We equip and run panel shops for builders of refrigerated truck bodies, and we build our own machinery.
We need a large gantry CNC machine that cuts, routs and drills insulated roof and wall panels.

1. Quantity: 20 machines a year. This is a mid-priced production machine; cost matters, but so does uptime.
2. Working volume: 3000 x 10000 x 200 mm. It takes one long panel, or two of up to 4 m end to end, each set against its own repeatable stops. A stop must take a 400 N push.
3. Panels weigh up to 1500 kg. The smallest is 1.7 m across the machine by 1.4 m along it. Holding must leave the top and edges free.
4. Straight cuts at any angle in plan, through panels up to 100 mm thick, as well as routing and drilling.
5. Our existing router tools have ISO 30 holders and weigh up to 3 kg. At least seven must be available without the operator, wherever the machine stands along the panel.
6. Traverse at 40 m/min or more, along and across. Under a 500 N side force, the router cutter may yield 0.3 mm at most.
7. Duty: two shifts for ten years, about 12,000 km of lengthwise travel, in abrasive dust.
8. Chips and dust are taken away at the cut. Our halls have no central extraction.
9. One operator, up to 100 kg, must see the cut from close by anywhere along the panel, with the controls to hand. People walk in the aisles and must be protected.
10. The bay is 17 x 8 m with 3.5 m clear height. All travel and auxiliary equipment must fit in it.
11. It stands on an ordinary slab without pit or foundation, and weighs no more than 11 t.
12. Supply: 400 V three-phase, 45 kW in all, and compressed air at 6 bar.

---

**What moves, and what stays on the floor**

1. **The gantry moves and the panel lies still.** A moving table needs twice the panel's length, over 20 m, and the bay has 17 m. The moving mass is about 3.2 t (estimate, with operator).

2. **The bed is welded box section.** Two lines of 200 x 300 x 8 tube stand on 18 levelling feet. With legs at most 1.75 m apart and about 20 kN on the side where the carriage stands, a beam sags 20,000 x 1747³ / (48 x 210,000 x 98.8 x 10⁶) = 0.11 mm. Concrete filling would damp it, but adds 0.184 x 0.284 x 12.1 m x 2400 kg/m³ = 1.5 t a side, and takes 9 t to 12 t. Tube comes in 6 m lengths, so the bed is two sections, bolted and dowelled, with a short tail welded on.

3. **Rack and pinion drives both long axes.** An 11 m ball screw of 50 mm would whirl at about 80 rpm. Each side of the gantry has its own drive, so that it does not skew.

**Holding panels without clamps**

4. **Sixteen vacuum zones, each with a valve.** Every zone is a grooved phenolic plate under 18 mm MDF, which tools may cut into. A panel in the corner of the stops covers a whole zone from 1464 x 1224 mm upward. At a friction of 0.3, 500 N needs 1.7 kN of hold, or 1.2 kPa over 1.42 m². Metal under a panel stays at least 12 mm below the table top.

5. **Fourteen air-raised pins set the panel.** They rise 18 mm above the table and sink 12 mm below it. Both halves of the table have front pins, for two panels. Each pin slides in an aluminium guide, as the cylinder's rod should not take the push: 400 N x 31 mm / 774 mm³ = 16 MPa.

**Two heads on one carriage**

6. **A swivelling saw beside a router spindle.** A saw attachment in the ISO 30 taper loses: a 400 mm blade weighs 2.7 kg, leaving 0.3 kg for its gear. The guard reaches 85 mm below the arbor, so a 350 blade cuts 90 mm deep and a 400 blade 115 mm.

7. **The magazine rides along.** A rack at the bed's end would cost up to 14 s each way at 45 m/min. An eight-place disc slides 400 mm to bring a pocket under the spindle. Its acetal forks snap round the holders.

8. **Ribbed slides.** The guide blocks travel with the slide, so the cutter always hangs 560 mm below the lower pair. Between blocks 510 mm apart, a plain 30 mm aluminium plate alone would let the cutter yield 500 x 560² x 510 / (3 x 70,000 x 675,000) = 0.56 mm. Two ribs of 25 x 110 raise the section's stiffness 34 times at their full depth. The whole slide should give about 0.04 mm.

9. **Beam 300 x 400 x 10.** Over 3570 mm between uprights, 500 N bends it 0.01 mm, and its twist adds 0.01 mm at the table.

**What each axis needs and has**

- **Gantry:** stopping from 0.75 m/s in the 100 mm beyond a switch takes 2.8 m/s², or 9.0 kN. Two 6.9 N m servos through 10:1 give 2 x 2.1 kN rated and 10.5 kN peak. At 200 mm a turn, 45 m/min is 2250 rpm of the motor's 2500. The peak puts 167 N m on a 230 N m gearbox. With the carriage over one side, about 2 t ride there and need 5.6 kN, above that drive's 5.25 kN; the frame and guide blocks must pass the rest to the other drive. Failing that, the 800 J buffer on that side takes the 563 J of 2 t.
- **Carriage:** about 765 kg, stopping in 50 mm, needs 4.3 kN. The drive peaks at 4.35 kN, with nothing left for its own rotor, so two 150 J buffers take the rest.
- **Router lift:** 85 kg is 0.83 kN; a 1 kW servo on a 25 x 10 screw gives 2.15 kN.
- **Saw lift:** 120 kg is 1.18 kN, of which an air cylinder carries 0.99 kN. If air fails, the brake must hold 1.9 N m.
- **Swivel:** the blade runs 168 mm off the axis. Its peak 36 N m at 200 mm radius is 180 N, or 30 N m. The servo and 100:1 strain wave reducer give 167 N m.
- **Magazine:** eight 3 kg tools at 160 mm radius, brought to 180°/s in 0.1 s, take 19 N m of the 24 N m available.

**Dust, operator and aisles**

10. **The bag collector rides on the gantry,** so no large hose follows 10 m of travel. The carriage's hose runs along a slotted duct, whose two rubber lips suction presses shut. At 2700 m³/h (to be tested), the duct's 300 cm² carries about 25 m/s. The router has a brush shoe. The saw has a guard with a sliding visor that rides on the panel.

11. **A ride-on cab.** A fixed console would leave the operator up to 10 m from the cut. The cab hangs on a 120 x 120 x 8 arm, where 1000 N at the far end adds 17 MPa of bending at the root. One floor joist alone would see 1000 x 952 / 8900 = 107 MPa. Three laser scanners watch the aisles. A stop brakes all axes first, then removes torque; vacuum stays on.

12. **Guides under cover.** Steel strips shield the bed rails and pleated bellows the beam's. The block nearest the cab bears an estimated 5.6 kN: (47.3 / 5.6)³ x 50 = 30,000 km, or 17,000 km with a shock factor of 1.2.

**Bought parts and lines**

Rails, racks, screws, servos, gearboxes, both cutting motors, cylinders, collector, vacuum station and controls are bought. A self-supporting steel chain serves the gantry; its 175 mm bend is eight diameters of the mains cable. Two chains on the beam keep power and signals apart, and each head has one more.

**Making 20 a year**

No piece repays a casting pattern or press tool.

- **Bed, saddles, uprights, beam, carriage:** S235 tube sawn, plate laser-cut, MAG welded and stress-relieved, then seats milled or ground. Rail and rack pads are welded on at 25 mm and milled to 15.5 mm, which takes up the tube's bow and leaves a datum shoulder.
- **Covers, cab, cabinet:** DC01 sheet, laser-cut and bent, mostly 2 or 3 mm.
- **Slides, ribs, spindle mount, saw shelf:** 6061-T6, milled from plate, so they are flat-faced and bolted.
- **Bearing housings, nut brackets, saw flanges:** C45, milled or turned.
- **Vacuum plates and boards:** routed and sawn.

**Order of assembly and service**

1. Fit feet, pins, vacuum plates and boards to each bed section; level, dowel and bolt the sections together; fit rails and racks against their shoulders.
2. Run on the guide blocks; add saddles, X drives, uprights and beam.
3. Fit carriage, cross drive, lifts, spindle and saw.
4. Add bellows, magazine, hood, cabinet, collector, ducts and cab.
5. Lay chains, cables and hoses; skim the boards.

Slotted drive plates and a jack screw set each pinion's mesh. Z motors come out through a hatch, and the duct lids unscrew for cleaning. A pump oils the gantry and carriage blocks; racks, ball nuts and lift guides are greased by hand.

**Check against the brief**

Three changes called for below are not yet in the model: it still has the shorter carriage travel and the weaker support posts, and it has no cameras in the brush and guard.

1. Volume: suits untooled making. Price: not costed. Uptime: not yet estimated.
2. Working volume: met. Both tools' axes pass all four edges. The router's axis passes the front end by only 10 mm, so cutters over 20 mm cannot clear it. The buyer must be asked for his widest; a wider one needs more gantry travel. Parked tools hang 382 mm above the table. Two 4 m panels: met. Stop load: met for the pin at 16 MPa; the bracket's give is to be tested.
3. Panel load: met on the table, partly missed at its front edges while loading; shared over 16 bearers, 1500 kg sags each by 0.09 mm. A short panel as heavy can rest on two: 7360 x 2520 / 8 / 129,500 = 18 MPa, against 235 MPa yield, and about 0.7 mm of sag. The last 180 mm of a 10 m panel overhangs the boards. A 1500 kg panel slid in can rest wholly on the three supports of one front edge as its middle crosses them, which is 500 kg each if they share it evenly. Plastic transfer balls, which a cutter may cross, bear only 35 kg, so the supports are plain acetal pads on two posts each. With the load on a pad's front lip, 4.9 kN x 190 mm / 2 = 466 N m tilts each post and pulls its upper M6 screw with 7.9 kN; the thread in the bearer's 6 mm wall should hold about 18 kN. A panel 2.2 m wide against the side pins misses the third pad, and its middle crosses the second, which can then bear all 1500 kg: 3 x 7.9 = 24 kN a screw, too much. A 3000 mm panel that lifts off the first pad puts 1055 kg on the second, or 17 kN a screw, too near the limit. Before release, the posts need screws and seats for 1500 kg on one pad; until then, panels of any width over 500 kg must hang from a crane until their middle lies on the boards. Panels slide on these pads and do not roll, so loading heavy ones over them is to be tested. Smallest panel: covers one zone; grip to be tested. Top and edges free: met, by vacuum from below and pins that sink.
4. Cuts: depth met, 115 mm. Angle partly missed: the swivel turns ±90°, but the blade's offset stops angled cuts of one hand up to 130 mm short of the right edge of a 3000 mm panel. Before release, the carriage must travel 130 mm further to the right, at the cost of a longer beam, rails, rack, bellows and suction duct. How the nozzle parts the longer duct's lips, and how the screws of its lids are reached beside the collector, have to be worked out. The standard router tool reaches only 53 mm below its collet nut; how deep the buyer routs and drills is to be asked, as deeper work needs longer tools.
5. Tools: met, eight with the one in the spindle; the forks' grip on 3 kg tools is to be tested.
6. Speed: met, 45 m/min. Cutter yield: about 0.06 mm from slide and beam; the whole machine is to be tested.
7. Life: 17,000 km estimated for the guide blocks; to be tested. For racks, pinions, gearboxes and the gantry's chain it has to be worked out.
8. Extraction: to be tested.
9. Operator: load met, 107 MPa in one joist against 235 MPa yield; controls in the cab. Sight of the cut: missed. The cab rides about 1.5 m ahead of it, but brush and guard hide the tool's edge. Before release, a camera inside each must show it on the cab's screen. Where each camera sits, and how its lead passes the well-filled chain of its lift, have to be worked out; the view, and whether the lenses stay clean, is to be tested. Aisle protection: to be tested.
10. Bay: met, 15.2 x 7.1 m and 3.08 m high.
11. Slab: no pit; the load under each 80 mm foot, about 20 kN of gantry plus bed and panel, has to be checked against an ordinary slab. Mass: 9 t estimated, to be weighed.
12. Supply: the motors give 40 kW at their shafts, and at about 87% efficiency would draw 46 kW if all ran at full load. Saw and router cut in turn, which leaves about 37 kW; to be tested under load. Air: cylinders are sized for 6 bar; their consumption has to be worked out.

The main making risk is the pads: milling them in line needs a bed mill with about 6.5 m of travel.

design.py (build123d, millimetres) builds the pieces and their assembly, and ends with product, the parts list, where each made piece names the folder of its shop programs. Its other words: bodies: what moves as one, the first standing still; joins: how the copies of a body hold; joints: a tree, each at 0 in the pose drawn; stops: copies that meet at the end of a range; couples: gears, screws, belts and cables; cables: drawn only; order: each copy with the way it comes from, and how far; show: about six seconds of the product at work; beside: lies by the product; slings: cloth or cord fast to two bodies; bends: pressed aside as the other moves; carries: the load of its use; yearly: how many are made in a year; spec: the ratings, loads, sizes and flows of such a product; drives: what moves each axis; tools: tool points with their payload. Part 1 of 7:

FILE: design.py
"""Moving-gantry machining centre for truck body panels, 3000 x 10000 x 200, with router spindle, swivel saw and disc magazine.

The machine's X axis runs along y, its Y axis along x. Pieces that share screws are built about the origin of their sub-assembly.
"""

import functools
import itertools
import math
from collections import defaultdict, namedtuple
from contextlib import contextmanager

from build123d import *


# ---------------------------------------------------------------- stock
GRIND = 0.5  # ground off each seating face
HEAVY, MEDIUM = 25 - 2 * GRIND, 20 - 2 * GRIND  # ground plates
PAD_STOCK, PAD, SHOULDER = 25, 15.5, 4.5  # rail and rack pads: as welded on, at the milled seat
LEAD_IN = 0.5
SKIN, PANEL = 2, 3  # cover sheet, load-bearing sheet
CABLE_HOLE, LEAD_HOLE, VENT, BUTTON_HOLE, ANCHOR_HOLE = 90, 25, 8.5, 22.5, 14

# ---------------------------------------------------------------- bed
COVER_W, COVER_H, COVER_D, COVER_TOP = 3100, 410, 100, 555
COVER_BAR_X, COVER_BAR_W, COVER_BAR_T = 1205, 70, 6
GAUGE_X, GAUGE_Z, GAUGE_CASE, GAUGE_FLANGE = (-1055, -855), 455, 100, 130
APRON_D, APRON_BEARER, APRON_BEARER_Y = 770, (60, 60, 5), (170, 730)
APRON_SCREW_X = (-1300, -650, 0, 650, 1300)
APRON_SLOT_L = 8  # the middle screws locate the sheet, the others sit in slots that their heads cover
AIR_COCKS_AT = (-1400, 480)
BED_HALF, BED_TOP = 1460, 495
FRONT_SECTION, REAR_SECTION, TAIL = 5680, 6000, 480  # the tail is welded on, as tube comes 6 m long
BED_FRONT = COVER_D
BED_JOINT = BED_FRONT + FRONT_SECTION
BED_TAIL = BED_JOINT + REAR_SECTION
BED_REAR = BED_TAIL + TAIL
SIDE_BEAM = (200, 300, 8)  # box sections: width, height, wall
BED_INNER, BED_BOTTOM = BED_HALF - SIDE_BEAM[0], BED_TOP - SIDE_BEAM[1]
SIDE_BEAM_X = BED_HALF - SIDE_BEAM[0] / 2
CROSS_MEMBER, CROSS_Z, CROSS_COUNT, CROSS_END = (100, 200, 4), 340, 10, 480
SPLICE_EAR, SPLICE_BOLT_Z, SPLICE_DOWEL_Z = 100, (235, 345, 455), (290, 400)
LEG, LEG_END, LEG_COUNT = (160, 200, 8), 220, {"Front": 4, "Rear": 5}
FOOT_X, FOOT_W, FOOT_Z, LEVELLER_X = (-100, 170), 230, (18, 43), 130
STRIP_PROFILE, STRIP_SCREW_X, STRIP_SCREW_Y = [(-62, 0), (-25, 0), (-25, 35), (44, 35), (44, -28)], -48, (-650, 0, 650)
STRIPS, TAIL_SCREW_Y = 4, (-160, 160)

# ---------------------------------------------------------------- guides and racks
Guide = namedtuple("Guide", "width height waist pitch screw sunk top gap block_w body_w flange block_l steel_l hole_x hole_y thread deep")
RAIL_30 = Guide(28, 26, 20.5, 80, 8, 12, 42, 6, 90, 58, 16, 120.4, 93, 52, 72, 10, 16)  # profile rail 30, long flanged block
RAIL_25 = Guide(23, 22, 16.6, 60, 6, 9, 40, 5.5, 48, 48, 10, 84, 58, 35, 35, 6, 8)  # profile rail 25, narrow block
RAIL_PAD, RACK_PAD = (400, 50), (500, 30)
BLOCK_LEDGE = (16 - GRIND, 6)
MODULE, PINION_TEETH, PINION_LEAD, PRESSURE_ANGLE, BACKLASH = 2, 30, 200, 20, 0.2  # helical, 19.53 degrees
PINION_R = PINION_LEAD / (2 * math.pi)
HELIX = math.acos(MODULE * PINION_TEETH / (2 * PINION_R))
RACK_L, RACK_W, RACK_HOLE_Y, RACK_HOLE_X, RACK_PINS = 1000, 24, -14, [125 * (k - 3.5) for k in range(8)], 936.6  # holes of the stock rack
DRIVE_FACE = RAIL_30.top + HEAVY  # rack seat to drive plate
DRIVE_PLATE, DRIVE_SLOTS, DRIVE_WINDOW, MESH_TRAVEL = (240, 146, 12), (200, 100), 140, 6
JACK_BLOCK, JACK_Y, JACK_Z = (40, 16, 20), 80, 8
PINION_W, PINION_SHOULDER = 25, -25
PINION_END = 1.5 - DRIVE_FACE
X_RAIL_Z, X_RAIL_L, X_RAIL_START, X_RAIL_COUNT = 415, 4000, 180, 3
X_RACK_Z, X_RACK_START, X_RACK_COUNT = 335, 780, 11
X_TRAVEL, X_OVERRUN = (-7600, 2670), 100  # both tools pass the ends of a 10000 panel; beyond a switch the gantry stops in 95
X_RANGE = (X_TRAVEL[0] - X_OVERRUN, X_TRAVEL[1] + X_OVERRUN)
Buffer = namedtuple("Buffer", "d high stud stud_l out across block")
X_BUFFER = Buffer(100, 80, 12, 35, 75, (0,), (100, 100))  # two take the gantry's 1000 J at 45 m/min
X_STOP_Z, STRIKER_T, X_SWITCH_Z = 260, 20, 235
SWITCH_SPREAD, SWITCH_GAP, SWITCH_CAM = 150, 2.5, (120, 20, 20)  # a switch stays tripped through the overrun

# ---------------------------------------------------------------- table
TABLE_W, STATION_L, STATION_PITCH, FIRST_STATIONS = 3000, 1100, 1200, (1000, 5950)
STATIONS = [first + k * STATION_PITCH for first in FIRST_STATIONS for k in range(4)]
FRAME_HALF, BEARER, SIDE_RIB, INNER_RIB, INNER_RIB_X = 1390, (100, 160, 6), (80, 160, 6), (60, 160, 3), (-675, 0, 675)
FRAME_TOP = BED_TOP + BEARER[1]
FRAME_FRONT, REAR_BEARER_Y = -BEARER[0] / 2, STATION_L - BEARER[0] / 2
VACUUM_T, BOARD_T, SHEET_L, SEAM = 25, 18, 2440, 1
TABLE_TOP = FRAME_TOP + VACUUM_T + BOARD_T  # all metal under a panel stays 12 below it, so that the boards can be cut into and skimmed
GRID_PITCH, GRID_LINES, GROOVE_W, GROOVE_D, PORT_X, PLATE_SCREWS = 100, (15, 11), 8, 5, -300, (1080, 1056)
BOARD_PEG, PEG_AT = (10, 35), (-150, 250)
T_SLOT, T_SLOT_Y, T_SLOT_SCREW_X = (30, 30), -19, [450 * k for k in range(-3, 4)]  # slot 12 for M10 clamps
PIN_D, PIN_L, PIN_REACH, PIN_STROKE, PIN_Y, FRONT_PIN_X = 20, 56, 130, 30, (-10, 1060), (-790, 220)
PIN_BRACKET_W, PIN_BRACKET_T, PIN_BRACKET_TOP, PIN_BRACKET_DROP, PIN_GUSSET_L = 70, 8, -24, 100, 102
PIN_GUIDE_D, PIN_GUIDE_L, PIN_GUIDE_FOOT, PIN_GUIDE_FLANGE, PIN_PLAY = 34, 54, 58, 7, 0.1
POST, PAD_X, POST_PITCH, SUPPORT_PAD, POST_SCREWS = (70, 100, 98), (-1125, -425, 975), 190, (390, 200, 25), 48
VALVE_COVER, VALVE_Y, VALVE_Z, CORNER_COVER, CORNER_COVER_X, COVER_EAR = (200, 90, 104), 465, -56, (220, 150, 130), 1400, 30
LEAD_VALVE_Y, SETTER_Y = 155, 1000
STOP_BOX, STOP_BOX_AT = (68, 68, 53), (850, -50)
STOP_STATIONS = (*FIRST_STATIONS, STATIONS[-1])
MAIN, MAIN_X, MAIN_SPREAD, MAIN_START, MAIN_L, MAIN_FIRST_VALVE = (60, 60, 5), 2355, 70, 810, 5000, 750
MAIN_FOOT, MAIN_CAP, MAIN_STUB, MAIN_SOCKET = (160, 50, 10), (134, 60, 10), (50, 3, 60), (36, 16)
MAIN_Z = MAIN_FOOT[2] + MAIN[1] / 2
G34, G14 = (26.44, 1.814), (13.16, 1.337)  # pipe threads G3/4 and G1/4
RECEIVER_AT, RECEIVER_D, RECEIVER_Z = (3830, 13300), 760, (160, 1860)

# ---------------------------------------------------------------- gantry; y counts from the beam's front face
GANTRY_Y = 8835
SADDLE_X, SADDLE_Y, SADDLE_L, SADDLE_Z, SADDLE_OUT = BED_HALF + PAD + RAIL_30.top, -75, 850, (200, 505), 560
X_BLOCK_Y, WEB_Y = (-560, -400, -240, 240, 400, 560), (285, 305)
SADDLE_HORNS, HORN_W, HORN_Z = 1250, 95, 345  # plate and deck reach out over the buffers
WEB_BOLT_X, WEB_BOLT_Z, ARM_FLANGE_T, WEB_CABLE_AT = (70, 330), (240, 465), 20, (450, 295)
DRIVE_COVER_SCREW_Z, DRIVE_STOP_AT, DRIVE_OPENING = (240, 465), (-240, 440), (400, 200)
DECK_TOP = SADDLE_Z[1] + MEDIUM
UPRIGHT_X, UPRIGHT_W, UPRIGHT_T, UPRIGHT_FLANGE = 1785, 280, 12, 370
UPRIGHT_TOE, UPRIGHT_BROW, UPRIGHT_BACK = -325, 20, 290  # the lowered saw passes the slope with its visor shut
UPRIGHT_BOLT_X, FOOT_BOLT_Y, FOOT_DOWEL_Y, HEAD_BOLT_Y, HEAD_DOWEL_Y = 163, [144 * k - 435 for k in range(6)], -75, (40, 150, 260), 95
BEAM, BEAM_L, BEAM_Z, BEAM_END_T = (300, 400, 10), 5680, 1350, 10
BEAM_BOTTOM, BEAM_TOP, BEAM_MID = BEAM_Z - BEAM[1] / 2, BEAM_Z + BEAM[1] / 2, BEAM[0] / 2
UPRIGHT_Z = (DECK_TOP + MEDIUM, BEAM_BOTTOM - HEAVY - MEDIUM)
Y_RAIL_Z, Y_RAIL_L, Y_RACK_Y, Y_RACK_COUNT = (1210, 1490), 2400, 62, 4
Y_BUFFER = Buffer(50, 60, 10, 28, 26, (-30, 30), (120, 50))  # two take the 260 J of carriage and drive at 45 m/min
Y_STOP_Z, Y_DOG, Y_SWITCH_Z = 1365, (200, 50, 110), 1285
BELLOWS_Y, BELLOWS_Z, PLEAT_DEPTH, PLEATS, BELLOWS_FRAME = (-85, 170), (1135, 1690), 33, 80, 6  # a pleat opens from 5 to 53
BELLOWS_SCREW_Z, BELLOWS_TAB, CLOTH = (1350, 1600), 28, 3
BEAM_PORTS = {"power": (-2110, 1450), "signals": (-2000, 1400), "right": (-2110, 1335), "left": (-1940, 1255)}
HAND_HOLE, HAND_COVER, HAND_HOLE_X, UPRIGHT_HAND_AT = 110, 150, (-2450, -1450, -700, 0, 650, 1250, 1950, 2450), (110, 720)
CHAIN_PORT_X, COLLECTOR_PORT = 70, (1450, 1335)
CONDUIT_D, CONDUITS = 22, [(60, 970, 190), (100, 1010, 150)]  # y, z, reach from the left upright
ARM, ARM_X, CAB_ARM_Z, CARRIER_Z, CARRIER_END = (120, 120, 8), 1715, 435, 265, 900
SHELF_BEARER, CABINET_BEARER_Y, COLLECTOR_BEARER_Y, COLLECTOR_BEARER_X = (60, 60, 8), (450, 750), (370, 870), (1630, 2700)
SHELF_TOP = CARRIER_Z + ARM[1] / 2 + SHELF_BEARER[1]
TROUGH_X, TROUGH_Y, TROUGH_Z = (-2540, 2050), (320, 720), (2150, 2435)
TROUGH_MID, TROUGH_RIM, TROUGH_EDGING = sum(TROUGH_Y) / 2, 20, (3, 30)
TROUGH_DUCT_W, TROUGH_SLOT, TROUGH_LID_Z, LID_FOOT = 200, 84, 2312, 30
LIP_T, LIP_LAND, LIP_SLOPE, LIP_STRIP = 5, 30, 45, (20, 3)  # the lips lean on each other as a roof, which suction presses shut
MAST, MAST_X, MAST_FOOT, MAST_ARM = (80, 80, 4), 1720, 1250, (80, 60, 6)
DOWNPIPE_X, DOWNPIPE_D, DOWNPIPE_END = 1890, 250, 1600
BAG_AT, BAG_FOLDS, FAN_MOTOR_AT, FAN_MOTOR_D = (2400, 620), 9, (1650, 520, 1300), 260
WASTE_BAG = [(393, 215), (415, 250), (480, 268), (700, 295), (1000, 305), (1250, 275), (1350, 255)]  # height, radius
FILTER_BAG = [(1550, 255), (1740, 245), (2000, 222), (2260, 185), (2400, 142), (2510, 85), (2600, 15)]
CAB_X, CAB_Y, CAB_Z, CAB_DOOR_Y, CAB_CORNER, CAB_STOP_IN = (-2700, -1775), (-2560, -1230), (130, 1190), -1780, 40, 90
CAB_JOIST, CAB_JOIST_Y, CAB_FLOOR_T, CAB_RAIL, CAB_CABLE_HOLE = (60, 40, 4), (-2400, -1900, -1400), 4, (30, 2, 90), 60
CAB_BRACE, CAB_BRACE_Z, CAB_KNOB, CAB_KNOB_AT = (20, 30, 2), 650, (63, 40), (-2260, 1020)
GUARD_X, GUARD_Z, GUARD_WINDOW, GUARD_WINDOW_Z, GUARD_GUSSET = -1725, (1230, 1330, 1900), (1210, 470), 1615, (130, 40)
PANE_T, PANE_LAP, PANE_HOLE = 6, 25, 6.8  # the holes let the pane grow with heat
DESK_X, DESK_W, DESK_LIP, CONSOLE_AT, CONSOLE_W = -2290, 640, 80, (-1790, -1880), 600
CONSOLE_PROFILE = [(0, 0), (0, 540), (-230, 540), (-340, 90), (-340, 0)]
CONSOLE_BASE, CONSOLE_PORT_X, LAMP_AT, KEYBOARD_X = (6, 40), -120, (-90, -240), -420
DESK_LEG, DESK_LEG_IN = (30, 30, 2), 25
SCREEN, SCREEN_AT, KEYS, KEYS_AT, CONSOLE_STOP_AT, HANDWHEEL_AT = (460, 290), (0, 65), (320, 100), (0, -155), (230, -155), (-230, -155)
CABINET, CABINET_AT = (640, 400, 1150), (-1950, 400)
CABINET_RIM, MOUNTING_PLATE, MOUNTING_T, MOUNTING_GAP, HINGE_Z, LOCK_X, MAIN_SWITCH_AT = 25, (580, 780), 6, 15, (250, 900), 270, (200, 950)
MOUNTING_WING = (210, 260)  # beside the cable sleeves
DOOR_SEAL, DOOR_GAP, DOOR_STILE, DOOR_STILE_X = (10, 6), 4.2, (20, 20, 2), 235  # the foam is squeezed by 30%
FAN_AT, OUTLET_AT, FAN_HOLE, SLEEVE = (60, 190), (60, 900), 224, (89, 3)  # 620 W of losses warm the air by 8 K
SIDE_OUTLET_Z, SIDE_COVER, SIDE_COVER_Z, BEARER_BAR_T = 590, (252, 380), 265, 5
OIL_PUMP_AT, OIL_ENTRY = (150, 900), (-50, 620)
OIL_BLOCK, SADDLE_OIL_Z, CARRIAGE_OIL_Z, SADDLE_OIL_DROPS, CARRIAGE_OIL_DROPS = (100, 30, 20), 480, 1580, (50,) * 6, (60, 340, 340, 60)
EARTH_BOSS = (20, 12)
SCANNER, CAB_SCANNER_X, SHELF_SCANNER_X, SADDLE_SCANNER_AT = (90, 70), -2560, 2250, (490, -367)

# ---------------------------------------------------------------- energy chains
Chain = namedtuple("Chain", "width height pitch radius")
X_CHAIN, X_CHAIN_X, X_CHAIN_FIXED, X_CHAIN_LOOP = Chain(130, 60, 100, 175), 2790, 6100, 4200  # the bend is 8 diameters of the mains cable
TOWING_T = 8
ANCHOR_PLATE, INLET_BOX, INLET_BOX_Y = (220, 480, 8), (180, 200, 130), 280
TRESTLE, TRESTLE_T, TRESTLE_FOOT, TRESTLE_Y = (310, 60, 170), 5, 55, (6660, 9590)
Y_CHAIN, Y_CHAIN_Y, Y_CHAIN_FIXED, Y_CHAIN_MOVING, Y_CHAIN_LOOPS = Chain(80, 55, 70, 125), 234, 250, 330, (-1260, 1900)
Z_CHAIN, Z_CHAIN_FIXED, Z_CHAIN_MOVING, Z_CHAIN_LOOP = Chain(60, 45, 50, 150), 2150, 1800, 2470
CHAIN_WALL, CHAIN_WEB, CHAIN_TAB = 5, 8.5, 40

# ---------------------------------------------------------------- carriage
CARRIAGE_X, HEAD_X = 640, 345
Y_TRAVEL, Y_OVERRUN = TABLE_W / 2 + HEAD_X + 30, 50  # either tool passes the table's edges by 30; beyond a switch the carriage brakes, and the buffers take the rest
Y_REACH = Y_TRAVEL + Y_OVERRUN
Y_RANGE = (-Y_REACH - CARRIAGE_X, Y_REACH - CARRIAGE_X)
CARRIAGE_BACK = -PAD - RAIL_30.top
CARRIAGE_FRONT = CARRIAGE_BACK - HEAVY
CARRIAGE_W, CARRIAGE_Z, Y_BLOCK_X, CARRIAGE_WINDOW, CARRIAGE_WINDOW_Z = 1000, (1150, 2305), 390, (330, 520), 1950
DRIVE_SHELF_TOP = BEAM_TOP + PAD + DRIVE_FACE
DRIVE_SHELF_W, DRIVE_SHELF_BACK, RIB_X, RIB_T, RIB_RIM = 520, 192, 205, 15, 55
CHAIN_LEDGE_BACK, CHAIN_LEDGE_T = 285, 10
HEAD_BOX_W, HEAD_BOX_Y, HEAD_BOX_TOP, MOTOR_DECK_T, HEAD_BOX_SLOT = 800, (-170, 180), 2640, 20, (340, 130, 2490)
HATCH_OPENING, HATCH_LAP, HEAD_BOX_BAR = ((-375, 375), (2340, 2618)), (23, 10), 20
MOTOR_SEAT, AIR_HOLE = CARRIAGE_Z[1] + MOTOR_DECK_T, (50, -125)
DUCT_W, DUCT_Y, DUCT_Z, DUCT_STEP_Y, DUCT_SUMP = 330, (-790, 660), (2925, 3075), 380, 2815
DUCT_POST, DUCT_POST_X, DUCT_POST_Y = (40, 40, 2), 90, (-140, 150)
HOSE_D, COLLAR_L, DUCT_COLLAR_X, DUCT_COLLAR_Y = 140, 40, 85, -700
MAIN_HOSE_D, MAIN_HOSE_Z, MAIN_HOSE_X, MAIN_HOSE_BEND = 200, 2945, -740, 400
RUNNER_X, RUNNER_W, RUNNER_Z, RUNNER_ARM_X = (-860, 95), 370, (2380, 2470), SKIN + (DUCT_POST[0] - HEAD_BOX_W) / 2
NOZZLE, NOZZLE_TIP, NOZZLE_X = (660, 60, 40), 130, -250  # runner and nozzle are as wide inside as the main hose, 300 cm2
HOOD_X, HOOD_Y, HOOD_Z, HOOD_LIP = (-880, 1135), (-1110, -90), (1205, 1757), 62
HOOD_WINDOW, HOOD_WINDOW_X, HOOD_WINDOW_Z, HOOD_ARCH = (810, 285), 480, 1525, (50, 110, 95)
HOOD_MID, HOOD_HANDLE, HOOD_HANDLE_Z = sum(HOOD_X) / 2, (250, 20, 50), 1330
WING, WING_FLANGE, WING_FLANGE_X, WING_BOLT_PITCH, HOOD_ARM = (80, 60, 5), (230, 150, 12), 370, (190, 110), (60, 60, 5)
WING_FRONT = CARRIAGE_BACK + WING_FLANGE[2]
WING_Z = HOOD_Z[1] - SKIN - WING[1] / 2
HOOD_ARM_X = (HOOD_X[0] + SKIN + HOOD_ARM[0] / 2, HOOD_X[1] - SKIN - HOOD_ARM[0] / 2)

# ---------------------------------------------------------------- each head; y counts from the carriage's front face
Z_LEAD, Z_OVERRUN = 10, 10  # a head stops in 5 from 20 m/min
GUIDE_X, RISER_W, RISER_T = 100, 30, 35 - 2 * GRIND
Z_RAIL_L, Z_RAIL_MID, Z_BLOCK_Z = 1140, 1730, (1730, 2240)
SLIDE_W, SLIDE_T, SLIDE_TOP, SLIDE_FOOT = 300, 30, 2285, {-1: 1610, 1: 1400}
SLIDE_RIB, SLIDE_RIB_END, SLIDE_RIB_TAPER, SLIDE_RIB_PITCH = (25, 110), 40, 380, 100  # the ribbed slide gives 0.04 at the cutter under 500 N
SLIDE_RIB_X = (SLIDE_W - SLIDE_RIB[0]) / 2
SLIDE_BACK = -RISER_T - RAIL_25.top
SLIDE_FRONT = SLIDE_BACK - SLIDE_T
SLIDE_RIB_FRONT = SLIDE_FRONT - SLIDE_RIB[1]
SCREW_Y, SCREW_TOP, SCREW_THREAD, NUT_Z = -40, 2200, 700, 2114
NUT_BRACKET, FIXED_HOUSING, FLOATING_HOUSING, HOUSING_BOLT_X = (110, 62, 56), (110, 70, 36), (110, 68, 22), 43
NIP = 0.5  # the thrust bearings stand proud, so that their cap clamps them
BEARING_CAP, Z_BUFFER, Z_BUFFERS_BELOW, Z_SWITCH_X = (60, 8, 58), (32, 56, 45), {-1: 2, 1: 1}, 45
BALANCER_Y, BALANCER_W, BALANCER_BORE, BALANCER_STROKE, DECK_TONGUE = -142, 64, 50, 500, (70, 25)
SPINDLE_Y, GAUGE_LINE, SPINDLE_BODY, TOOL_L = -334, 1285, (120, 140), 115
SPINDLE_MOUNT_W, SPINDLE_MOUNT_T, SPINDLE_MOUNT_Z, CHEEK_W, CHEEK_BOLT_Z = 174, 20, (1400, 1705), 30, (1425, 1490, 1620, 1680)
SPINDLE_COVER_Z, SPINDLE_COVER_FRONT = (1576, 1880), -76
SHOE_Z, SHOE_R, SHOE_PORT_X, SHOE_STROKE, SHOE_CYLINDER_X, BRUSH_L = (1348, 1353), 85, -190, 125, -78, 58  # lowered, the brush hangs 5 below the cutter
SWIVEL_Y, SWIVEL_SEAT, SWIVEL_RATIO, SWIVEL_RANGE, HARD_STOP = -400, 1620, 100, (-90, 90), (24, 42)
SAW_SHELF_R, SAW_SHELF_T, SAW_CHEEK, SAW_CHEEK_X, SWIVEL_STOP_AT = 110, 25, (20, 166, 145), 63, (98, 26)
SAW_SHELF_BACK, SAW_SHELF_TOP = SLIDE_FRONT - SWIVEL_Y, SWIVEL_SEAT + SAW_SHELF_T
BELL_H, BELL_FLANGE, BELL_D, BELL_WALL, SWIVEL_COVER_Z, SWIVEL_COVER_BACK = 67, 204, 160, 12, (1622, 1955), 110
YOKE_T, YOKE_WEB, YOKE_FLANGE_D, YOKE_LUG, YOKE_FOOT_Y, YOKE_FOOT_W = 15 - 2 * GRIND, (54, 64, 70), 160, (24, 108), (-100, 140), 180
ARBOR_Z, SAW_MOTOR_H, SAW_FACE, BLADE_Y, BLADE_D, BLADE_T, BLADE_TEETH, SAW_BORE, SAW_FLANGE = 1345, 150, -110, -168, 400, 3, 60, 30, (120, 18)
SAW_KEY = (8, 7, 32)
SAW_GUARD, SAW_GUARD_D, SAW_GUARD_POSTS, SAW_GUARD_POST_D = [(230, 1260), (230, 1450), (130, 1570)], 160, [(212, 1435), (125, 1535)], 16
VISOR_Z, VISOR_PLAY, VISOR_GAP, VISOR_LUG_Z, VISOR_LUG_W, VISOR_TRIM = (1137, 1290), 3, 7, (1150, 1155), 90, (2, 10)  # the visor shuts 10 below the teeth
POCKETS, POCKET_R, MAGAZINE_STROKE, MAGAZINE_RATIO, CHANGE_DROP = 8, 160, 400, 20, 90
MAGAZINE_X, MAGAZINE_Y, MAGAZINE_Z = HEAD_X + POCKET_R + MAGAZINE_STROKE, CARRIAGE_FRONT + SPINDLE_Y, GAUGE_LINE - CHANGE_DROP
FORK_Z, FORK_ROOT, FORK_W, DISC_D, DISC_T, HUB = (-15, -7), 92, 56, 250, 10, (50, 90, 12, 32)
MAGAZINE_COVER_R, MAGAZINE_COVER_Z, MAGAZINE_MOUTH = 215, (-75, 92), 45
HANGER_X, HANGER_W, HANGER_T, HANGER_BEND = (-55, 30, 150), 110, 8, 12
SHUTTLE_X, SHUTTLE_H, SHUTTLE_PLATE, SHUTTLE_ARM_X = (450, 1130), 63, (120, 12), 560
SHUTTLE_SEAT = WING_Z - WING[1] / 2 - SHUTTLE_PLATE[1]
HANGER_Z = (MAGAZINE_COVER_Z[1] + PANEL, SHUTTLE_SEAT - SHUTTLE_H - MAGAZINE_Z)

# ---------------------------------------------------------------- bought drives
Servo = namedtuple("Servo", "frame length pilot circle screw shaft shaft_l key")
X_SERVO, Y_SERVO = Servo(130, 275, 110, 145, 8, 22, 55, (6, 6, 32)), Servo(130, 255, 110, 145, 8, 22, 55, (6, 6, 32))
Z_SERVO, C_SERVO = Servo(80, 235, 70, 90, 5, 19, 35, (6, 6, 20)), Servo(80, 195, 70, 90, 5, 19, 35, (6, 6, 20))
MAGAZINE_SERVO = Servo(60, 135, 50, 70, 4, 14, 30, (5, 5, 20))
SERVO_FLANGE, SERVO_PLUG = 12, 30
Gearbox = namedtuple("Gearbox", "body length pilot nose circle screw shaft shoulder end key motor")
AXIS_RATIO = 10
AXIS_GEARBOX = Gearbox(128, 140, 90, 34, 110, 10, 32, PINION_SHOULDER - DRIVE_PLATE[2], PINION_END + 0.5 - DRIVE_PLATE[2], (10, 8, 32), X_SERVO)  # the bearing nose ends 30 from the middle of the teeth
MAGAZINE_GEARBOX = Gearbox(80, 100, 60, 4, 70, 6, 20, -15, -52, (6, 6, 32), MAGAZINE_SERVO)

# ---------------------------------------------------------------- metric screws: pitch, clearance hole, counterbore, head, socket, nut flats, nut height
Metric = namedtuple("Metric", "pitch hole counterbore head socket flats nut")
METRIC = {
    3: Metric(0.5, 3.4, 6.5, 5.5, 2.5, 5.5, 2.4),
    4: Metric(0.7, 4.5, 8.5, 7, 3, 7, 3.2),
    5: Metric(0.8, 5.5, 9.5, 8.5, 4, 8, 4.7),
    6: Metric(1, 6.6, 11, 10, 5, 10, 5.2),
    8: Metric(1.25, 9, 14, 13, 6, 13, 6.8),
    10: Metric(1.5, 11, 17.5, 16, 8, 16, 8.4),
    12: Metric(1.75, 13.5, 19.5, 18, 10, 18, 10.8),
    16: Metric(2, 17.5, 25, 24, 14, 24, 14.8),
    24: Metric(3, 26, 40, 36, 19, 36, 21.5),
}
BUTTON_HEAD = {4: 7.6, 5: 9.5, 6: 10.5, 8: 14, 10: 17.5}
CAP, BUTTON = "ISO4762", "ISO7380"  # classes 12.9 and 10.9; on the gantry and all that it carries they go in with thread locker
CLINCH = {4: (5.4, 7.9, 2), 5: (6.4, 8.7, 2)}  # shank, body, height
DOWEL, SMALL_DOWEL, KEY_EDGE = (12, 36), (6, 20), 0.3  # ISO 2338, DIN 6885
DOWEL_DEEP, DOWEL_SLOT_L = SMALL_DOWEL[1] / 2 + 3, 8  # seats of the small dowels

# ---------------------------------------------------------------- materials and finishes
STEEL, SHEET, ALUMINIUM, C45 = "mild steel S235", "steel DC01", "aluminium 6061-T6", "steel C45"
GREEN, DARK, LIGHT, GLOSS = "#459c26 paint", "#282e33 paint", "#cbc9bd paint", "#1d201f paint"
BLACKENED, ANODISED, BLACK, HOSE = "blackened steel", "aluminium", "black plastic", "#e2bfa9 plastic"


# ================================================================ features

X, Y, Z = Vector(1, 0, 0), Vector(0, 1, 0), Vector(0, 0, 1)
CUT = Mode.SUBTRACT
STANDING, HANGING = (Align.CENTER, Align.CENTER, Align.MIN), (Align.CENTER, Align.CENTER, Align.MAX)


def span(size, middle=0):
    """The two ends of a size that lies about a middle."""
    return middle - size / 2, middle + size / 2


def grid(xs, ys, zs):
    """Every point with one of the given x, y and z."""
    return list(itertools.product(*(v if isinstance(v, (tuple, list)) else (v,) for v in (xs, ys, zs))))


def spaced(first, last, count):
    return [first + (last - first) * k / (count - 1) for k in range(count)]


def polar(radius, angle):
    return radius * math.cos(math.radians(angle)), radius * math.sin(math.radians(angle))


def ring(circle, count, z, start=45):
    """Points on a bolt circle about the z axis."""
    return [(*polar(circle / 2, start + 360 * k / count), z) for k in range(count)]


def aim(point, way, x=None):
    """A place at the point, with its z along the way."""
    return Plane(Vector(point), x_dir=x if x is not None else X if abs(way.X) < 0.9 else Y, z_dir=way).location


def block(xs, ys, zs, mode=Mode.ADD):
    with Locations(tuple(sum(v) / 2 for v in (xs, ys, zs))):
        Box(*(abs(v[1] - v[0]) for v in (xs, ys, zs)), mode=mode)


def rods(d, length, way, points, mode=Mode.ADD):
    """Round bosses, or holes, that run from each point along the way."""
    with Locations(*(aim(p, way) for p in points)):
        Cylinder(d / 2, length, align=STANDING, mode=mode)


def disc(d, zs, mode=Mode.ADD):
    rods(d, max(zs) - min(zs), Z, [(0, 0, min(zs))], mode)


def bored(d, depth, mouth, out=Z):
    """A bored seat with a lead-in chamfer."""
    with Locations(aim(mouth, out)):
        Cylinder(d / 2, depth, align=HANGING, mode=CUT)
        Cone(d / 2, d / 2 + LEAD_IN, LEAD_IN, align=HANGING, mode=CUT)


def outline(points, plane=Plane.XY):
    """A sketch through corners (u, v) or rounded corners (u, v, radius)."""
    with BuildSketch(plane) as sketch:
        Polygon(*(p[:2] for p in points), align=None)
        for u, v, radius in (p for p in points if len(p) == 3):
            fillet(sketch.vertices().sort_by_distance((u, v, 0))[0], radius)
    return sketch.sketch


def prism(way, points, ends, mode=Mode.ADD):
    """An outline extruded along x (points are y, z), y (points are x, z) or z (points are x, y)."""
    plane = Plane.YZ.offset(min(ends)) if way == X else Plane.XZ.offset(-min(ends)) if way == Y else Plane.XY.offset(min(ends))
    extrude(outline(points, plane), max(ends) - min(ends), dir=way, mode=mode)


def rectangle(us, vs, radius=0):
    corners = [(us[0], vs[0]), (us[1], vs[0]), (us[1], vs[1]), (us[0], vs[1])]
    return [(*c, radius) for c in corners] if radius else corners


def polygon(flats, sides):
    return [polar(flats / 2 / math.cos(math.pi / sides), 360 * (k + 0.5) / sides + 90) for k in range(sides)]


def turned(points, mode=Mode.ADD):
    """A half section (radius, z) revolved about the z axis."""
    revolve(outline(points, Plane.XZ), Axis.Z, mode=mode)


def folded(way, points, ends, t=SKIN, radius=None):
    """Bent sheet. One face runs through the points, and the metal lies to the left of that line."""
    radius, path = radius or t, [Vector(*p) for p in points]
    left = [Z.cross((b - a).normalized()) for a, b in zip(path, path[1:])]
    near, far = [points[0]], [tuple(path[0] + left[0] * t)[:2]]
    for corner, before, after in zip(path[1:], left, left[1:]):
        behind = corner + (before + after) * (t / (1 + before.dot(after)))
        outside = before.cross(after).Z > 0
        near.append((corner.X, corner.Y, radius + t * outside))
        far.append((behind.X, behind.Y, radius + t * (not outside)))
    prism(way, [*near, points[-1], tuple(path[-1] + left[-1] * t)[:2], *far[::-1]], ends)


def box_tube(section, way, ends, at=(0, 0)):
    """A hollow section with corners of twice its wall."""
    w, h, wall = section
    prism(way, rectangle(span(w, at[0]), span(h, at[1]), 2 * wall), ends)
    prism(way, rectangle(span(w - 2 * wall, at[0]), span(h - 2 * wall, at[1]), wall), ends, CUT)


def round_tube(d, wall, zs):
    disc(d, zs)
    disc(d - 2 * wall, zs, CUT)


class Bolts(namedtuple("Bolts", "d length grip seats sunk kind")):
    """Equal screws: where each head seats (z out of the work), the thickness it clamps, and how deep it is sunk."""

    def at(self, *places):
        return self._replace(seats=[place * seat for place in places for seat in self.seats])

    def seen_from(self, place):
        return self.at(place.inverse())

    @property
    def thread_depth(self):
        return self.length - self.grip + 2 * METRIC[self.d].pitch

    def threads(self, depth=None):
        ends = (-self.grip, -self.grip - (depth or self.thread_depth))
        return [thread(False, self.d, METRIC[self.d].pitch, *((seat * Pos(0, 0, z)).position for z in ends)) for seat in self.seats]


def bolts(d, length, grip, way, points, sunk=0, kind=CAP):
    return Bolts(d, length, grip, [aim(p, way) for p in points], sunk, kind)


def thread(male, d, pitch, start, end):
    return {"male": male, "d": d, "pitch": pitch, "from": listed(start), "to": listed(end)}


def listed(point):
    return [round(v, 4) + 0.0 for v in point]


def clear(*sets):
    """Clearance holes, counterbored where the heads are sunk."""
    for b in sets:
        with Locations(*b.seats):
            Cylinder(METRIC[b.d].hole / 2, b.grip, align=HANGING, mode=CUT)
            if b.sunk:
                Cylinder(METRIC[b.d].counterbore / 2, b.sunk, align=STANDING, mode=CUT)


def tap(*sets, through=None):
    """Tapped holes: through a wall of the given thickness, or blind with the core drilled three pitches deeper."""
    for b in sets:
        pitch = METRIC[b.d].pitch
        with Locations(*(seat * Pos(0, 0, -b.grip) for seat in b.seats)):
            Cylinder(b.d / 2, through or b.thread_depth, align=HANGING, mode=CUT)
            if not through:
                Cylinder(round(b.d - pitch, 1) / 2, b.thread_depth + 3 * pitch, align=HANGING, mode=CUT)


def dowel_holes(places, deep=DOWEL_DEEP):
    """Reamed seats to both sides of each place, which lies in the joint face."""
    with Locations(*places):
        Cylinder(SMALL_DOWEL[0] / 2, 2 * deep, mode=CUT)


def dowel_slots(places):
    """Upright slots for the second dowel of each pair, which only clocks the piece."""
    with BuildSketch(*map(Plane, places)) as slots:
        SlotOverall(DOWEL_SLOT_L, SMALL_DOWEL[0], rotation=90)
    extrude(slots.sketch, DOWEL_DEEP, both=True, mode=CUT)


def clinch_holes(*sets, t=SKIN):
    """Seats of the clinch nuts that take these screws in thin sheet."""
    for b in sets:
        with Locations(*(seat * Pos(0, 0, -b.grip) for seat in b.seats)):
            Cylinder(CLINCH[b.d][0] / 2, t, align=HANGING, mode=CUT)


PIECES = {}


def piece(entry):
    def register(make):
        folder = make.__name__.removeprefix("make_")
        name = " ".join(word.upper() if len(word) == 1 else word for word in folder.split("_"))
        PIECES[name[0].upper() + name[1:]] = entry if "bought" in entry else {"folder": folder, **entry}
        return make
    return register


def made(material, finish, **more):
    return piece({"material": material, "finish": finish, **more})


def bought(name, material, finish, kg, threads=(), **more):
    return piece({"bought": name, "material": material, "finish": finish, "grams": round(kg * 1000, 1), **({"threads": list(threads)} if threads else {}), **more})


# ================================================================ standard parts

def make_screw(kind, d, length):
    size = METRIC[d]
    if kind == CAP:
        high, socket, head = d, size.socket, [(size.head / 2, 0), (size.head / 2, 0.9 * d), (size.head / 2 - 0.09 * d, d)]
    else:
        r, high, socket = BUTTON_HEAD[d] / 2, 0.55 * d, 0.62 * d
        head = [(r, 0), (r, 0.15 * high), (0.9 * r, 0.4 * high), (0.47 * r, high)]
    with BuildPart() as screw:
        turned([(0, -length), (d / 2 - 0.5, -length), (d / 2, 0.5 - length), (d / 2, 0), *head, (0, high)])
        prism(Z, polygon(socket, 6), (0.45 * high, high), CUT)
    return screw.part


def hex_nut(d, high):
    with BuildPart() as nut:
        prism(Z, polygon(METRIC[d].flats, 6), (0, high))
        disc(d, (0, high), CUT)
    return nut.part


@piece({"bought": "ISO4032 M16"})
def make_splice_nut():
    return hex_nut(16, METRIC[16].nut)


@piece({"bought": "ISO4032 M24"})
def make_large_nut():
    return hex_nut(24, METRIC[24].nut)


@piece({"bought": "ISO4035 M16x1.5"})
def make_rod_nut():
    return hex_nut(16, 8)


@piece({"bought": "ISO4035 M12x1"})
def make_switch_nut():
    return hex_nut(12, 6)


@piece({"bought": "ISO4035 M8"})
def make_jack_nut():
    return hex_nut(8, 4)


@piece({"bought": "ISO7040 M24"})
def make_arbor_nut():
    with BuildPart() as nut:
        prism(Z, polygon(METRIC[24].flats, 6), (0, METRIC[24].nut))
        turned([(0, METRIC[24].nut), (16.9, METRIC[24].nut), (14.4, 28.7), (0, 28.7)])
        disc(24, (0, 28.7), CUT)
    return nut.part


@bought("flange nut with nylon insert DIN6926 M5", "steel", "zinc steel", 0.002, [thread(False, 5, 0.8, (0, 0, 0), (0, 0, 7))])
def make_pane_nut():
    with BuildPart() as nut:
        disc(11.8, (0, 1))
        prism(Z, polygon(METRIC[5].flats, 6), (0, 7))
        disc(5, (0, 7), CUT)
    return nut.part


def clinch_nut(d):
    shank, body, high = CLINCH[d]
    with BuildPart() as nut:
        turned([(d / 2, -0.9), (shank / 2, -0.9), (shank / 2, 0), (body / 2, 0), (body / 2, high), (d / 2, high)])
    return nut.part


@piece({"bought": "CLINCH M4"})
def make_small_clinch_nut():
    return clinch_nut(4)


@piece({"bought": "CLINCH M5"})
def make_clinch_nut():
    return clinch_nut(5)


SLOT_WASHER_T = 2


@piece({"bought": "ISO7089 M10"})
def make_slot_washer():
    with BuildPart() as washer:
        round_tube(20, 4.75, (0, SLOT_WASHER_T))
    return washer.part


def grommet(hole, neck):
    r = hole / 2
    with BuildPart() as bush:
        turned([(r - 3, -neck), (r, -neck), (r, 0), (r + 4, 0), (r + 4, 3), (r - 3, 3, 2)])
    return bush.part


@bought("open rubber grommet for hole 90, neck 3", "rubber EPDM", "black rubber", 0.01)
def make_cabinet_grommet():
    return grommet(CABLE_HOLE, PANEL)


@bought("open rubber grommet for hole 90, neck 10", "rubber EPDM", "black rubber", 0.017)
def make_beam_grommet():
    return grommet(CABLE_HOLE, BEAM[2])


@bought("open rubber grommet for hole 60, neck 3", "rubber EPDM", "black rubber", 0.007)
def make_cab_grommet():
    return grommet(CAB_CABLE_HOLE, PANEL)


@bought("open rubber grommet for hole 25, neck 10", "rubber EPDM", "black rubber", 0.005)
def make_lead_grommet():
    return grommet(LEAD_HOLE, BEAM[2])


LUG_T, LUG_MOUTH = 2, (24, 0, 3.8)
EARTH_BOLT = bolts(6, 10, LUG_T, Z, [(0, 0, LUG_T)])


@bought("bare ring terminal 16 mm2, M6", "copper, tinned", "tin", 0.0049)
def make_earth_lug():
    with BuildPart() as lug:
        prism(Z, [(-6, -6, 5), (6, -6), (14, -3), (14, 3), (6, 6), (-6, 6, 5)], (0, LUG_T))
        rods(7.5, 12, -X, [LUG_MOUTH])
        disc(6.4, (0, LUG_T), CUT)
    return lug.part


@made(STEEL, LIGHT)
def make_earth_boss():
    """Welded on; its face is left bare for the lug."""
    with BuildPart() as boss:
        disc(EARTH_BOSS[0], (-EARTH_BOSS[1], 0))
        tap(EARTH_BOLT, through=EARTH_BOSS[1])
    return boss.part


OIL_BLOCK_BOLTS = bolts(5, 30, OIL_BLOCK[2], Z, grid(span(OIL_BLOCK[0] - 12), 8, OIL_BLOCK[2]))
OIL_OUTLETS = grid(spaced(-35, 35, 6), -OIL_BLOCK[1] / 2 - 8, OIL_BLOCK[2] / 2)


@bought("single-line oil metering block, six outlets for tube 4, spare ones plugged", "aluminium", "aluminium", 0.13)
def make_oil_block():
    with BuildPart() as body:
        Box(*OIL_BLOCK, align=STANDING)
        rods(10, 8, Y, OIL_OUTLETS)
        clear(OIL_BLOCK_BOLTS)
    return body.part


def oil_outlets(drops):
    """The outlets from the first one used onwards, so that the drops, paired in order, take the middle ones."""
    return OIL_OUTLETS[(len(OIL_OUTLETS) - len(drops)) // 2:]


def oil_holes(place, drops):
    """Through a heavy plate, one below each outlet of an oil block."""
    with Locations(*(place * Pos(x, -drop, 0) for (x, _, _), drop in zip(oil_outlets(drops), drops))):
        Cylinder(VENT / 2, HEAVY, align=HANGING, mode=CUT)


def dowel(d, length):
    with BuildPart() as pin:
        disc(d, (0, length))
        chamfer(pin.edges().filter_by(GeomType.CIRCLE), d / 12)
    return pin.part


@piece({"bought": "ISO2338 12x36"})
def make_dowel():
    return dowel(*DOWEL)


@piece({"bought": "ISO2338 6x20"})
def make_small_dowel():
    return dowel(*SMALL_DOWEL)


def parallel_key(size, edge=0):
    """DIN 6885 A; with sharp edges it is its own keyway."""
    w, h, length = size
    with BuildPart() as key:
        with BuildSketch():
            SlotOverall(length, w)
        extrude(amount=h)
        if edge:
            chamfer(key.faces().filter_by(Axis.Z).edges(), edge)
    return key.part


def key_seat(shaft, size, end):
    """Where the key lies in a shaft that ends at z = end."""
    return aim((shaft / 2 - size[1] / 2 - 0.5, 0, end + 2 + size[2] / 2), X, Z)


def keyed_bore(shaft, size, zs):
    disc(shaft, zs, CUT)
    block((0, keyway_top(shaft, size)), span(size[0]), zs, CUT)


def keyway_top(shaft, size):
    return shaft / 2 + size[1] / 2 - 0.2


@bought("parallel key DIN6885 A 8 x 7 x 32, steel C45", C45, "bright steel", 0.0133)
def make_arbor_key():
    return parallel_key(SAW_KEY, KEY_EDGE)


@bought("parallel key DIN6885 A 10 x 8 x 32, steel C45", C45, "bright steel", 0.0187)
def make_pinion_key():
    return parallel_key(AXIS_GEARBOX.key, KEY_EDGE)


@bought("parallel key DIN6885 A 6 x 6 x 32, steel C45", C45, "bright steel", 0.0087)
def make_long_key():
    return parallel_key(X_SERVO.key, KEY_EDGE)


@bought("parallel key DIN6885 A 6 x 6 x 20, steel C45", C45, "bright steel", 0.0053)
def make_short_key():
    return parallel_key(Z_SERVO.key, KEY_EDGE)


@bought("parallel key DIN6885 A 5 x 5 x 20, steel C45", C45, "bright steel", 0.0037)
def make_small_key():
    return parallel_key(MAGAZINE_SERVO.key, KEY_EDGE)


SWITCH_L, SWITCH_THREAD = 75, (12, 1)


@bought("inductive proximity switch M12 x 1, 24 V PNP NC, range 4 mm", "brass", "nickel", 0.04, [thread(True, *SWITCH_THREAD, (0, 0, 0), (0, 0, SWITCH_L - 7))])
def make_limit_switch():
    with BuildPart() as switch:
        disc(12, (0, SWITCH_L - 7))
        disc(10, (0, SWITCH_L))
    return switch.part


def buffer(size):
    d, high, stud, stud_l = size[:4]
    with BuildPart() as part:
        turned([(0, -stud_l), (stud / 2, -stud_l), (stud / 2, 0), (d / 2, 0), (d / 2, high, 5), (0, high)])
    return part.part


def buffer_stud(size):
    return [thread(True, size.stud, METRIC[size.stud].pitch, (0, 0, 0), (0, 0, -size.stud_l))]


@bought("rubber crane buffer 100 x 80, 800 J, on a steel plate with stud M12", "steel", "black rubber", 1, buffer_stud(X_BUFFER))
def make_x_buffer():
    return buffer(X_BUFFER)


@bought("rubber crane buffer 50 x 60, 150 J, on a steel plate with stud M10", "steel", "black rubber", 0.2, buffer_stud(Y_BUFFER))
def make_y_buffer():
    return buffer(Y_BUFFER)


@bought("mushroom stop operator 22 mm, red head 40, twist release", "PA6", "red plastic", 0.03, [thread(True, 22, 1.5, (0, 0, 0), (0, 0, -14))])
def make_stop_button():
    with BuildPart() as button:
        turned([(0, -14), (11, -14), (11, 0), (15, 0), (15, 11), (10, 11), (10, 20), (20, 22), (20, 36, 6), (0, 39)])
    return button.part


@bought("stop contact block 2 NC with fixing ring, 22 mm", "PA6", "grey plastic", 0.03, [thread(False, 22, 1.5, (0, 0, 0), (0, 0, -14))])
def make_stop_contacts():
    with BuildPart() as contacts:
        disc(29, (-16, 0))
        block(span(38), span(22), (-45, -16))
        disc(22, (-14, 0), CUT)
    return contacts.part


STOP_STATION = "emergency stop station 68 x 68 with fixing lugs, 40 mm head, 2 NC"
STATION_BOLTS = bolts(4, 10, 4, Z, grid(span(STOP_BOX[0] + 14), 0, 4), kind=BUTTON)
STATION_GLAND = Vector(0, -STOP_BOX[1] / 2, 20)


@bought(STOP_STATION, "PC", "light grey plastic", 0.15)
def make_stop_station():
    w, h, d = STOP_BOX
    with BuildPart() as case:
        prism(Z, rectangle(span(w), span(h), 6), (0, d))
        prism(Z, rectangle(span(w + 28), span(20), 5), (0, 4))
        clear(STATION_BOLTS)
    return case.part


@bought(STOP_STATION, "PA6", "red plastic", 0.03)
def make_stop_station_head():
    with BuildPart() as head:
        turned([(r, STOP_BOX[2] + z) for r, z in ((0, 0), (15, 0), (15, 11), (10, 11), (10, 20), (20, 22), (20, 33), (15, 37), (0, 39))])
    return head.part


SCANNER_BOLTS = bolts(5, 12, 5, Z, grid(span(SCANNER[0] + 16), 0, 5), kind=BUTTON)
SCANNER_PLUG = Vector(0, SCANNER[0] / 2 + 15, 25)


@bought("safety laser scanner, 275 degrees, protective field 5 m, two safe outputs, 24 V 4 W", "aluminium", "black paint", 0.7)
def make_aisle_scanner():
    w, h = SCANNER
    with BuildPart() as case:
        prism(Z, rectangle(span(w), span(w), 12), (0, h / 2))
        prism(Z, rectangle(span(w + 32), span(24), 5), (0, 5))
        turned([(0, h / 2), (w / 2 - 14, h / 2), (w / 2 - 5, h - 8), (w / 2 - 5, h, 3), (0, h)])  # window
        rods(15, 15, -Y, [SCANNER_PLUG])
        clear(SCANNER_BOLTS)
    return case.part


# ================================================================ rails, racks and drives

def rail_section(guide, play=0):
    w, waist, h = guide.width / 2 + play, guide.waist / 2 + play, guide.height
    half = [(w, 0), (w, 0.45 * h), (waist, 0.58 * h), (waist, 0.68 * h), (w, 0.8 * h), (w, 0.95 * h + play), (w - 0.05 * h, h + play)]
    return half + [(-y, z) for y, z in half[::-1]]


def rail_bolts(guide, length, screw_l, packing=0):
    seat = guide.height - guide.sunk
    xs = spaced(*span(length - guide.pitch), round(length / guide.pitch))
    return bolts(guide.screw, screw_l, seat + packing, Z, grid(xs, 0, seat), guide.sunk)


def block_bolts(guide, screw_l, plate, sunk):
    return bolts(guide.thread, screw_l, plate - sunk, Z, grid(span(guide.hole_x), span(guide.hole_y), guide.top + plate - sunk), sunk)


X_RAIL_BOLTS, Y_RAIL_BOLTS = rail_bolts(RAIL_30, X_RAIL_L, 25), rail_bolts(RAIL_30, Y_RAIL_L, 25)
Z_RAIL_BOLTS = rail_bolts(RAIL_25, Z_RAIL_L, 60, RISER_T)
WIDE_BLOCK_BOLTS = block_bolts(RAIL_30, 35, HEAVY, 0)
Z_BLOCK_BOLTS = block_bolts(RAIL_25, 30, SLIDE_T, 6.5)
RACK_BOLTS = bolts(6, 30, RACK_W - 7, Z, grid(RACK_HOLE_X, RACK_HOLE_Y, RACK_W - 7), 7)
RACK_DOWELS = [Pos(x, RACK_HOLE_Y, 0) for x in span(RACK_PINS)]


def rail(guide, length, screws):
    with BuildPart() as bar:
        prism(X, rail_section(guide), span(length))
        clear(screws)
    return bar.part


def guide_block(guide, screws):
    with BuildPart() as carriage:
        block(span(guide.steel_l), span(guide.body_w), (guide.gap, guide.top))
        block(span(guide.steel_l), span(guide.block_w), (guide.top - guide.flange, guide.top))
        chamfer(carriage.edges().filter_by(Axis.X).group_by(Axis.Z)[-1], 0.8)
        block(span(guide.block_l), span(guide.body_w - 2), (guide.gap, guide.top - 2))  # end caps with wipers
        prism(X, rail_section(guide, 0.05), span(guide.block_l), CUT)
        tap(screws, through=guide.deep)
    return carriage.part


@bought("linear guide rail size 30, 4000 long, ends ground for butt joints", "bearing steel", "ground steel", 17.9)
def make_x_rail():
    return rail(RAIL_30, X_RAIL_L, X_RAIL_BOLTS)


@bought("linear guide rail size 30, 2400 long, ends ground for butt joints", "bearing steel", "ground steel", 10.7)
def make_y_rail():
    return rail(RAIL_30, Y_RAIL_L, Y_RAIL_BOLTS)


@bought("linear guide rail size 25, 1140 long", "bearing steel", "ground steel", 3.65)
def make_z_rail():
    return rail(RAIL_25, Z_RAIL_L, Z_RAIL_BOLTS)


@bought("recirculating ball linear guide block size 30, long flanged, 47.3 kN", "bearing steel", "ground steel", 1.44, WIDE_BLOCK_BOLTS.threads(RAIL_30.deep))
def make_wide_block():
    return guide_block(RAIL_30, WIDE_BLOCK_BOLTS)


@bought("recirculating ball linear guide block size 25, 26.5 kN", "bearing steel", "ground steel", 0.51, Z_BLOCK_BOLTS.threads(RAIL_25.deep))
def make_narrow_block():
    return guide_block(RAIL_25, Z_BLOCK_BOLTS)


TOOTH_PITCH = PINION_LEAD / PINION_TEETH
FLANK_SLOPE = math.tan(math.radians(PRESSURE_ANGLE)) / math.cos(HELIX)  # in the plane of the pinion
RACK_SET = "ground helical rack and pinion set, module 2, racks 24 x 24 x 1000, pinion 30 teeth"

@bought(RACK_SET, "hardened steel", "ground steel", 4.1)
def make_rack():
    """Along x, seated on z = 0; the pitch line is y = 0."""
    half, count = (TOOTH_PITCH - BACKLASH) / 4, round(RACK_L / TOOTH_PITCH / 2) + 1
    lean = RACK_W * math.tan(HELIX)
    flanks = [(side * (half - y * FLANK_SLOPE), y) for side, y in ((-1, -1.25 * MODULE), (-1, MODULE), (1, MODULE), (1, -1.25 * MODULE))]
    teeth = [((k + 0.5) * TOOTH_PITCH - lean / 2 + x, y) for k in range(-count, count + 1) for x, y in flanks]
    with BuildPart() as rack:
        section = outline([(teeth[0][0], MODULE - RACK_W), *teeth, (teeth[-1][0], MODULE - RACK_W)])
        extrude(section, math.hypot(lean, RACK_W), dir=(lean, 0, RACK_W))
        block(span(RACK_L), span(2 * RACK_W), (0, RACK_W), Mode.INTERSECT)
        clear(RACK_BOLTS)
        dowel_holes(RACK_DOWELS, RACK_W)
    return rack.part


@bought(RACK_SET, "hardened steel", "ground steel", 0.65)
def make_pinion():
    base = PINION_R / math.hypot(1, FLANK_SLOPE)
    involute = lambda r: math.tan(a := math.acos(min(base / r, 1))) - a
    half = lambda r: math.degrees((TOOTH_PITCH - BACKLASH) / 4 / PINION_R + involute(PINION_R) - involute(r))
    twist = math.degrees(math.tan(HELIX) / PINION_R)  # a millimetre
    radii = (PINION_R - 1.25 * MODULE, PINION_R, PINION_R + MODULE)
    first = -90 + twist * (PINION_END + DRIVE_FACE - RACK_W / 2)
    with BuildPart() as pinion:
        with BuildSketch(Plane.XY.offset(PINION_END), mode=Mode.PRIVATE) as section:
            with BuildLine():
                for k in range(PINION_TEETH):
                    at, after = first + 360 * k / PINION_TEETH, first + 360 * (k + 1) / PINION_TEETH
                    rising, falling = [polar(r, at - half(r)) for r in radii], [polar(r, at + half(r)) for r in radii[::-1]]
                    ThreePointArc(*rising)
                    Line(rising[-1], falling[0])
                    ThreePointArc(*falling)
                    Line(falling[-1], polar(radii[0], after - half(radii[0])))
            make_face()
        add(Solid.extrude_linear_with_rotation(section.sketch.face(), (0, 0, PINION_END), (0, 0, PINION_W), twist * PINION_W))
        disc(50, (PINION_END + PINION_W, PINION_SHOULDER))
        keyed_bore(AXIS_GEARBOX.shaft, AXIS_GEARBOX.key, (PINION_END, PINION_SHOULDER))
    return pinion.part


def servo_bolts(servo):
    return bolts(servo.screw, 25 if servo.screw > 4 else 20, SERVO_FLANGE, Z, ring(servo.circle, 4, SERVO_FLANGE))


def servo_plugs(servo):
    """Mouths of the keyed power and encoder sockets."""
    return [(0, servo.frame / 2 + SERVO_PLUG, servo.length - back) for back in (70, 20)]


def servo_case(servo):
    """Flange face on z = 0, body above, sockets toward +y."""
    with BuildPart() as case:
        prism(Z, rectangle(span(servo.frame), span(servo.frame), 5), (0, SERVO_FLANGE))
        prism(Z, polygon(servo.frame - 1, 8), (SERVO_FLANGE, servo.length - 40))
        turned([(0, servo.length - 40), (0.45 * servo.frame, servo.length - 40), (0.45 * servo.frame, servo.length, 5), (0, servo.length)])  # encoder cover
        disc(servo.pilot - 0.04, (-3, 0))
        for d, mouth in zip((26, 20), servo_plugs(servo)):
            rods(d, SERVO_PLUG + 0.12 * servo.frame, -Y, [mouth])
        disc(servo.shaft + 0.1, (-3, servo.length - 20), CUT)
        disc(servo.frame / 2 + 1, (24.9, servo.length - 59.9), CUT)
        clear(servo_bolts(servo))
    return case.part


def servo_rotor(servo):
    with BuildPart() as rotor:
        disc(servo.shaft, (-servo.shaft_l, servo.length - 21))
        chamfer(rotor.edges().filter_by(GeomType.CIRCLE), 0.5)
        disc(servo.frame / 2, (25, servo.length - 60))
        add(key_seat(servo.shaft, servo.key, -servo.shaft_l) * parallel_key(servo.key), mode=CUT)
    return rotor.part


X_MOTOR = "AC servo motor 130 frame, 400 V 1.8 kW, 6.9 N m, 2500 rpm, absolute encoder, 24 V spring brake"
Y_MOTOR = "AC servo motor 130 frame, 400 V 1.5 kW, 5.7 N m, 2500 rpm, absolute encoder, 24 V spring brake"
Z_MOTOR = "AC servo motor 80 frame, 400 V 1 kW, 3.8 N m, 2500 rpm, absolute encoder, 24 V spring brake"
C_MOTOR = "AC servo motor 80 frame, 400 V 750 W, 2.4 N m, 3000 rpm, absolute encoder, 24 V spring brake"
MAGAZINE_MOTOR = "AC servo motor 60 frame, 400 V 400 W, 1.27 N m, 3000 rpm, absolute encoder"


@bought(X_MOTOR, "aluminium", "black paint", 9.2)
def make_x_motor():
    return servo_case(X_SERVO)


@bought(X_MOTOR, "steel", "bright steel", 3)
def make_x_rotor():
    return servo_rotor(X_SERVO)


@bought(Y_MOTOR, "aluminium", "black paint", 8)
def make_y_motor():
    return servo_case(Y_SERVO)


@bought(Y_MOTOR, "steel", "bright steel", 2.6)
def make_y_rotor():
    return servo_rotor(Y_SERVO)


@bought(Z_MOTOR, "aluminium", "black paint", 3.3)
def make_z_motor():
    return servo_case(Z_SERVO)


@bought(Z_MOTOR, "steel", "bright steel", 1.2)
def make_z_rotor():
    return servo_rotor(Z_SERVO)


@bought(C_MOTOR, "aluminium", "black paint", 2.7)
def make_c_motor():
    return servo_case(C_SERVO)


@bought(C_MOTOR, "steel", "bright steel", 0.9)
def make_c_rotor():
    return servo_rotor(C_SERVO)


@bought(MAGAZINE_MOTOR, "aluminium", "black paint", 1)
def make_magazine_motor():
    return servo_case(MAGAZINE_SERVO)


@bought(MAGAZINE_MOTOR, "steel", "bright steel", 0.35)
def make_magazine_rotor():
    return servo_rotor(MAGAZINE_SERVO)


GEARBOX_BOLTS = {
    AXIS_GEARBOX: bolts(10, 25, DRIVE_PLATE[2], -Z, ring(AXIS_GEARBOX.circle, 4, -DRIVE_PLATE[2])),
    MAGAZINE_GEARBOX: bolts(6, 16, HANGER_T, -Z, ring(MAGAZINE_GEARBOX.circle, 4, -HANGER_T)),
}
END_WASHER_T = 3
SHAFT_END_BOLTS = {box: bolts(box.screw, 20, END_WASHER_T + 0.5, -Z, [(0, 0, box.end - 0.5 - END_WASHER_T)], kind=BUTTON if box == AXIS_GEARBOX else CAP) for box in GEARBOX_BOLTS}


def gearbox_taps(box):
    return GEARBOX_BOLTS[box], servo_bolts(box.motor).at(Pos(0, 0, box.length))
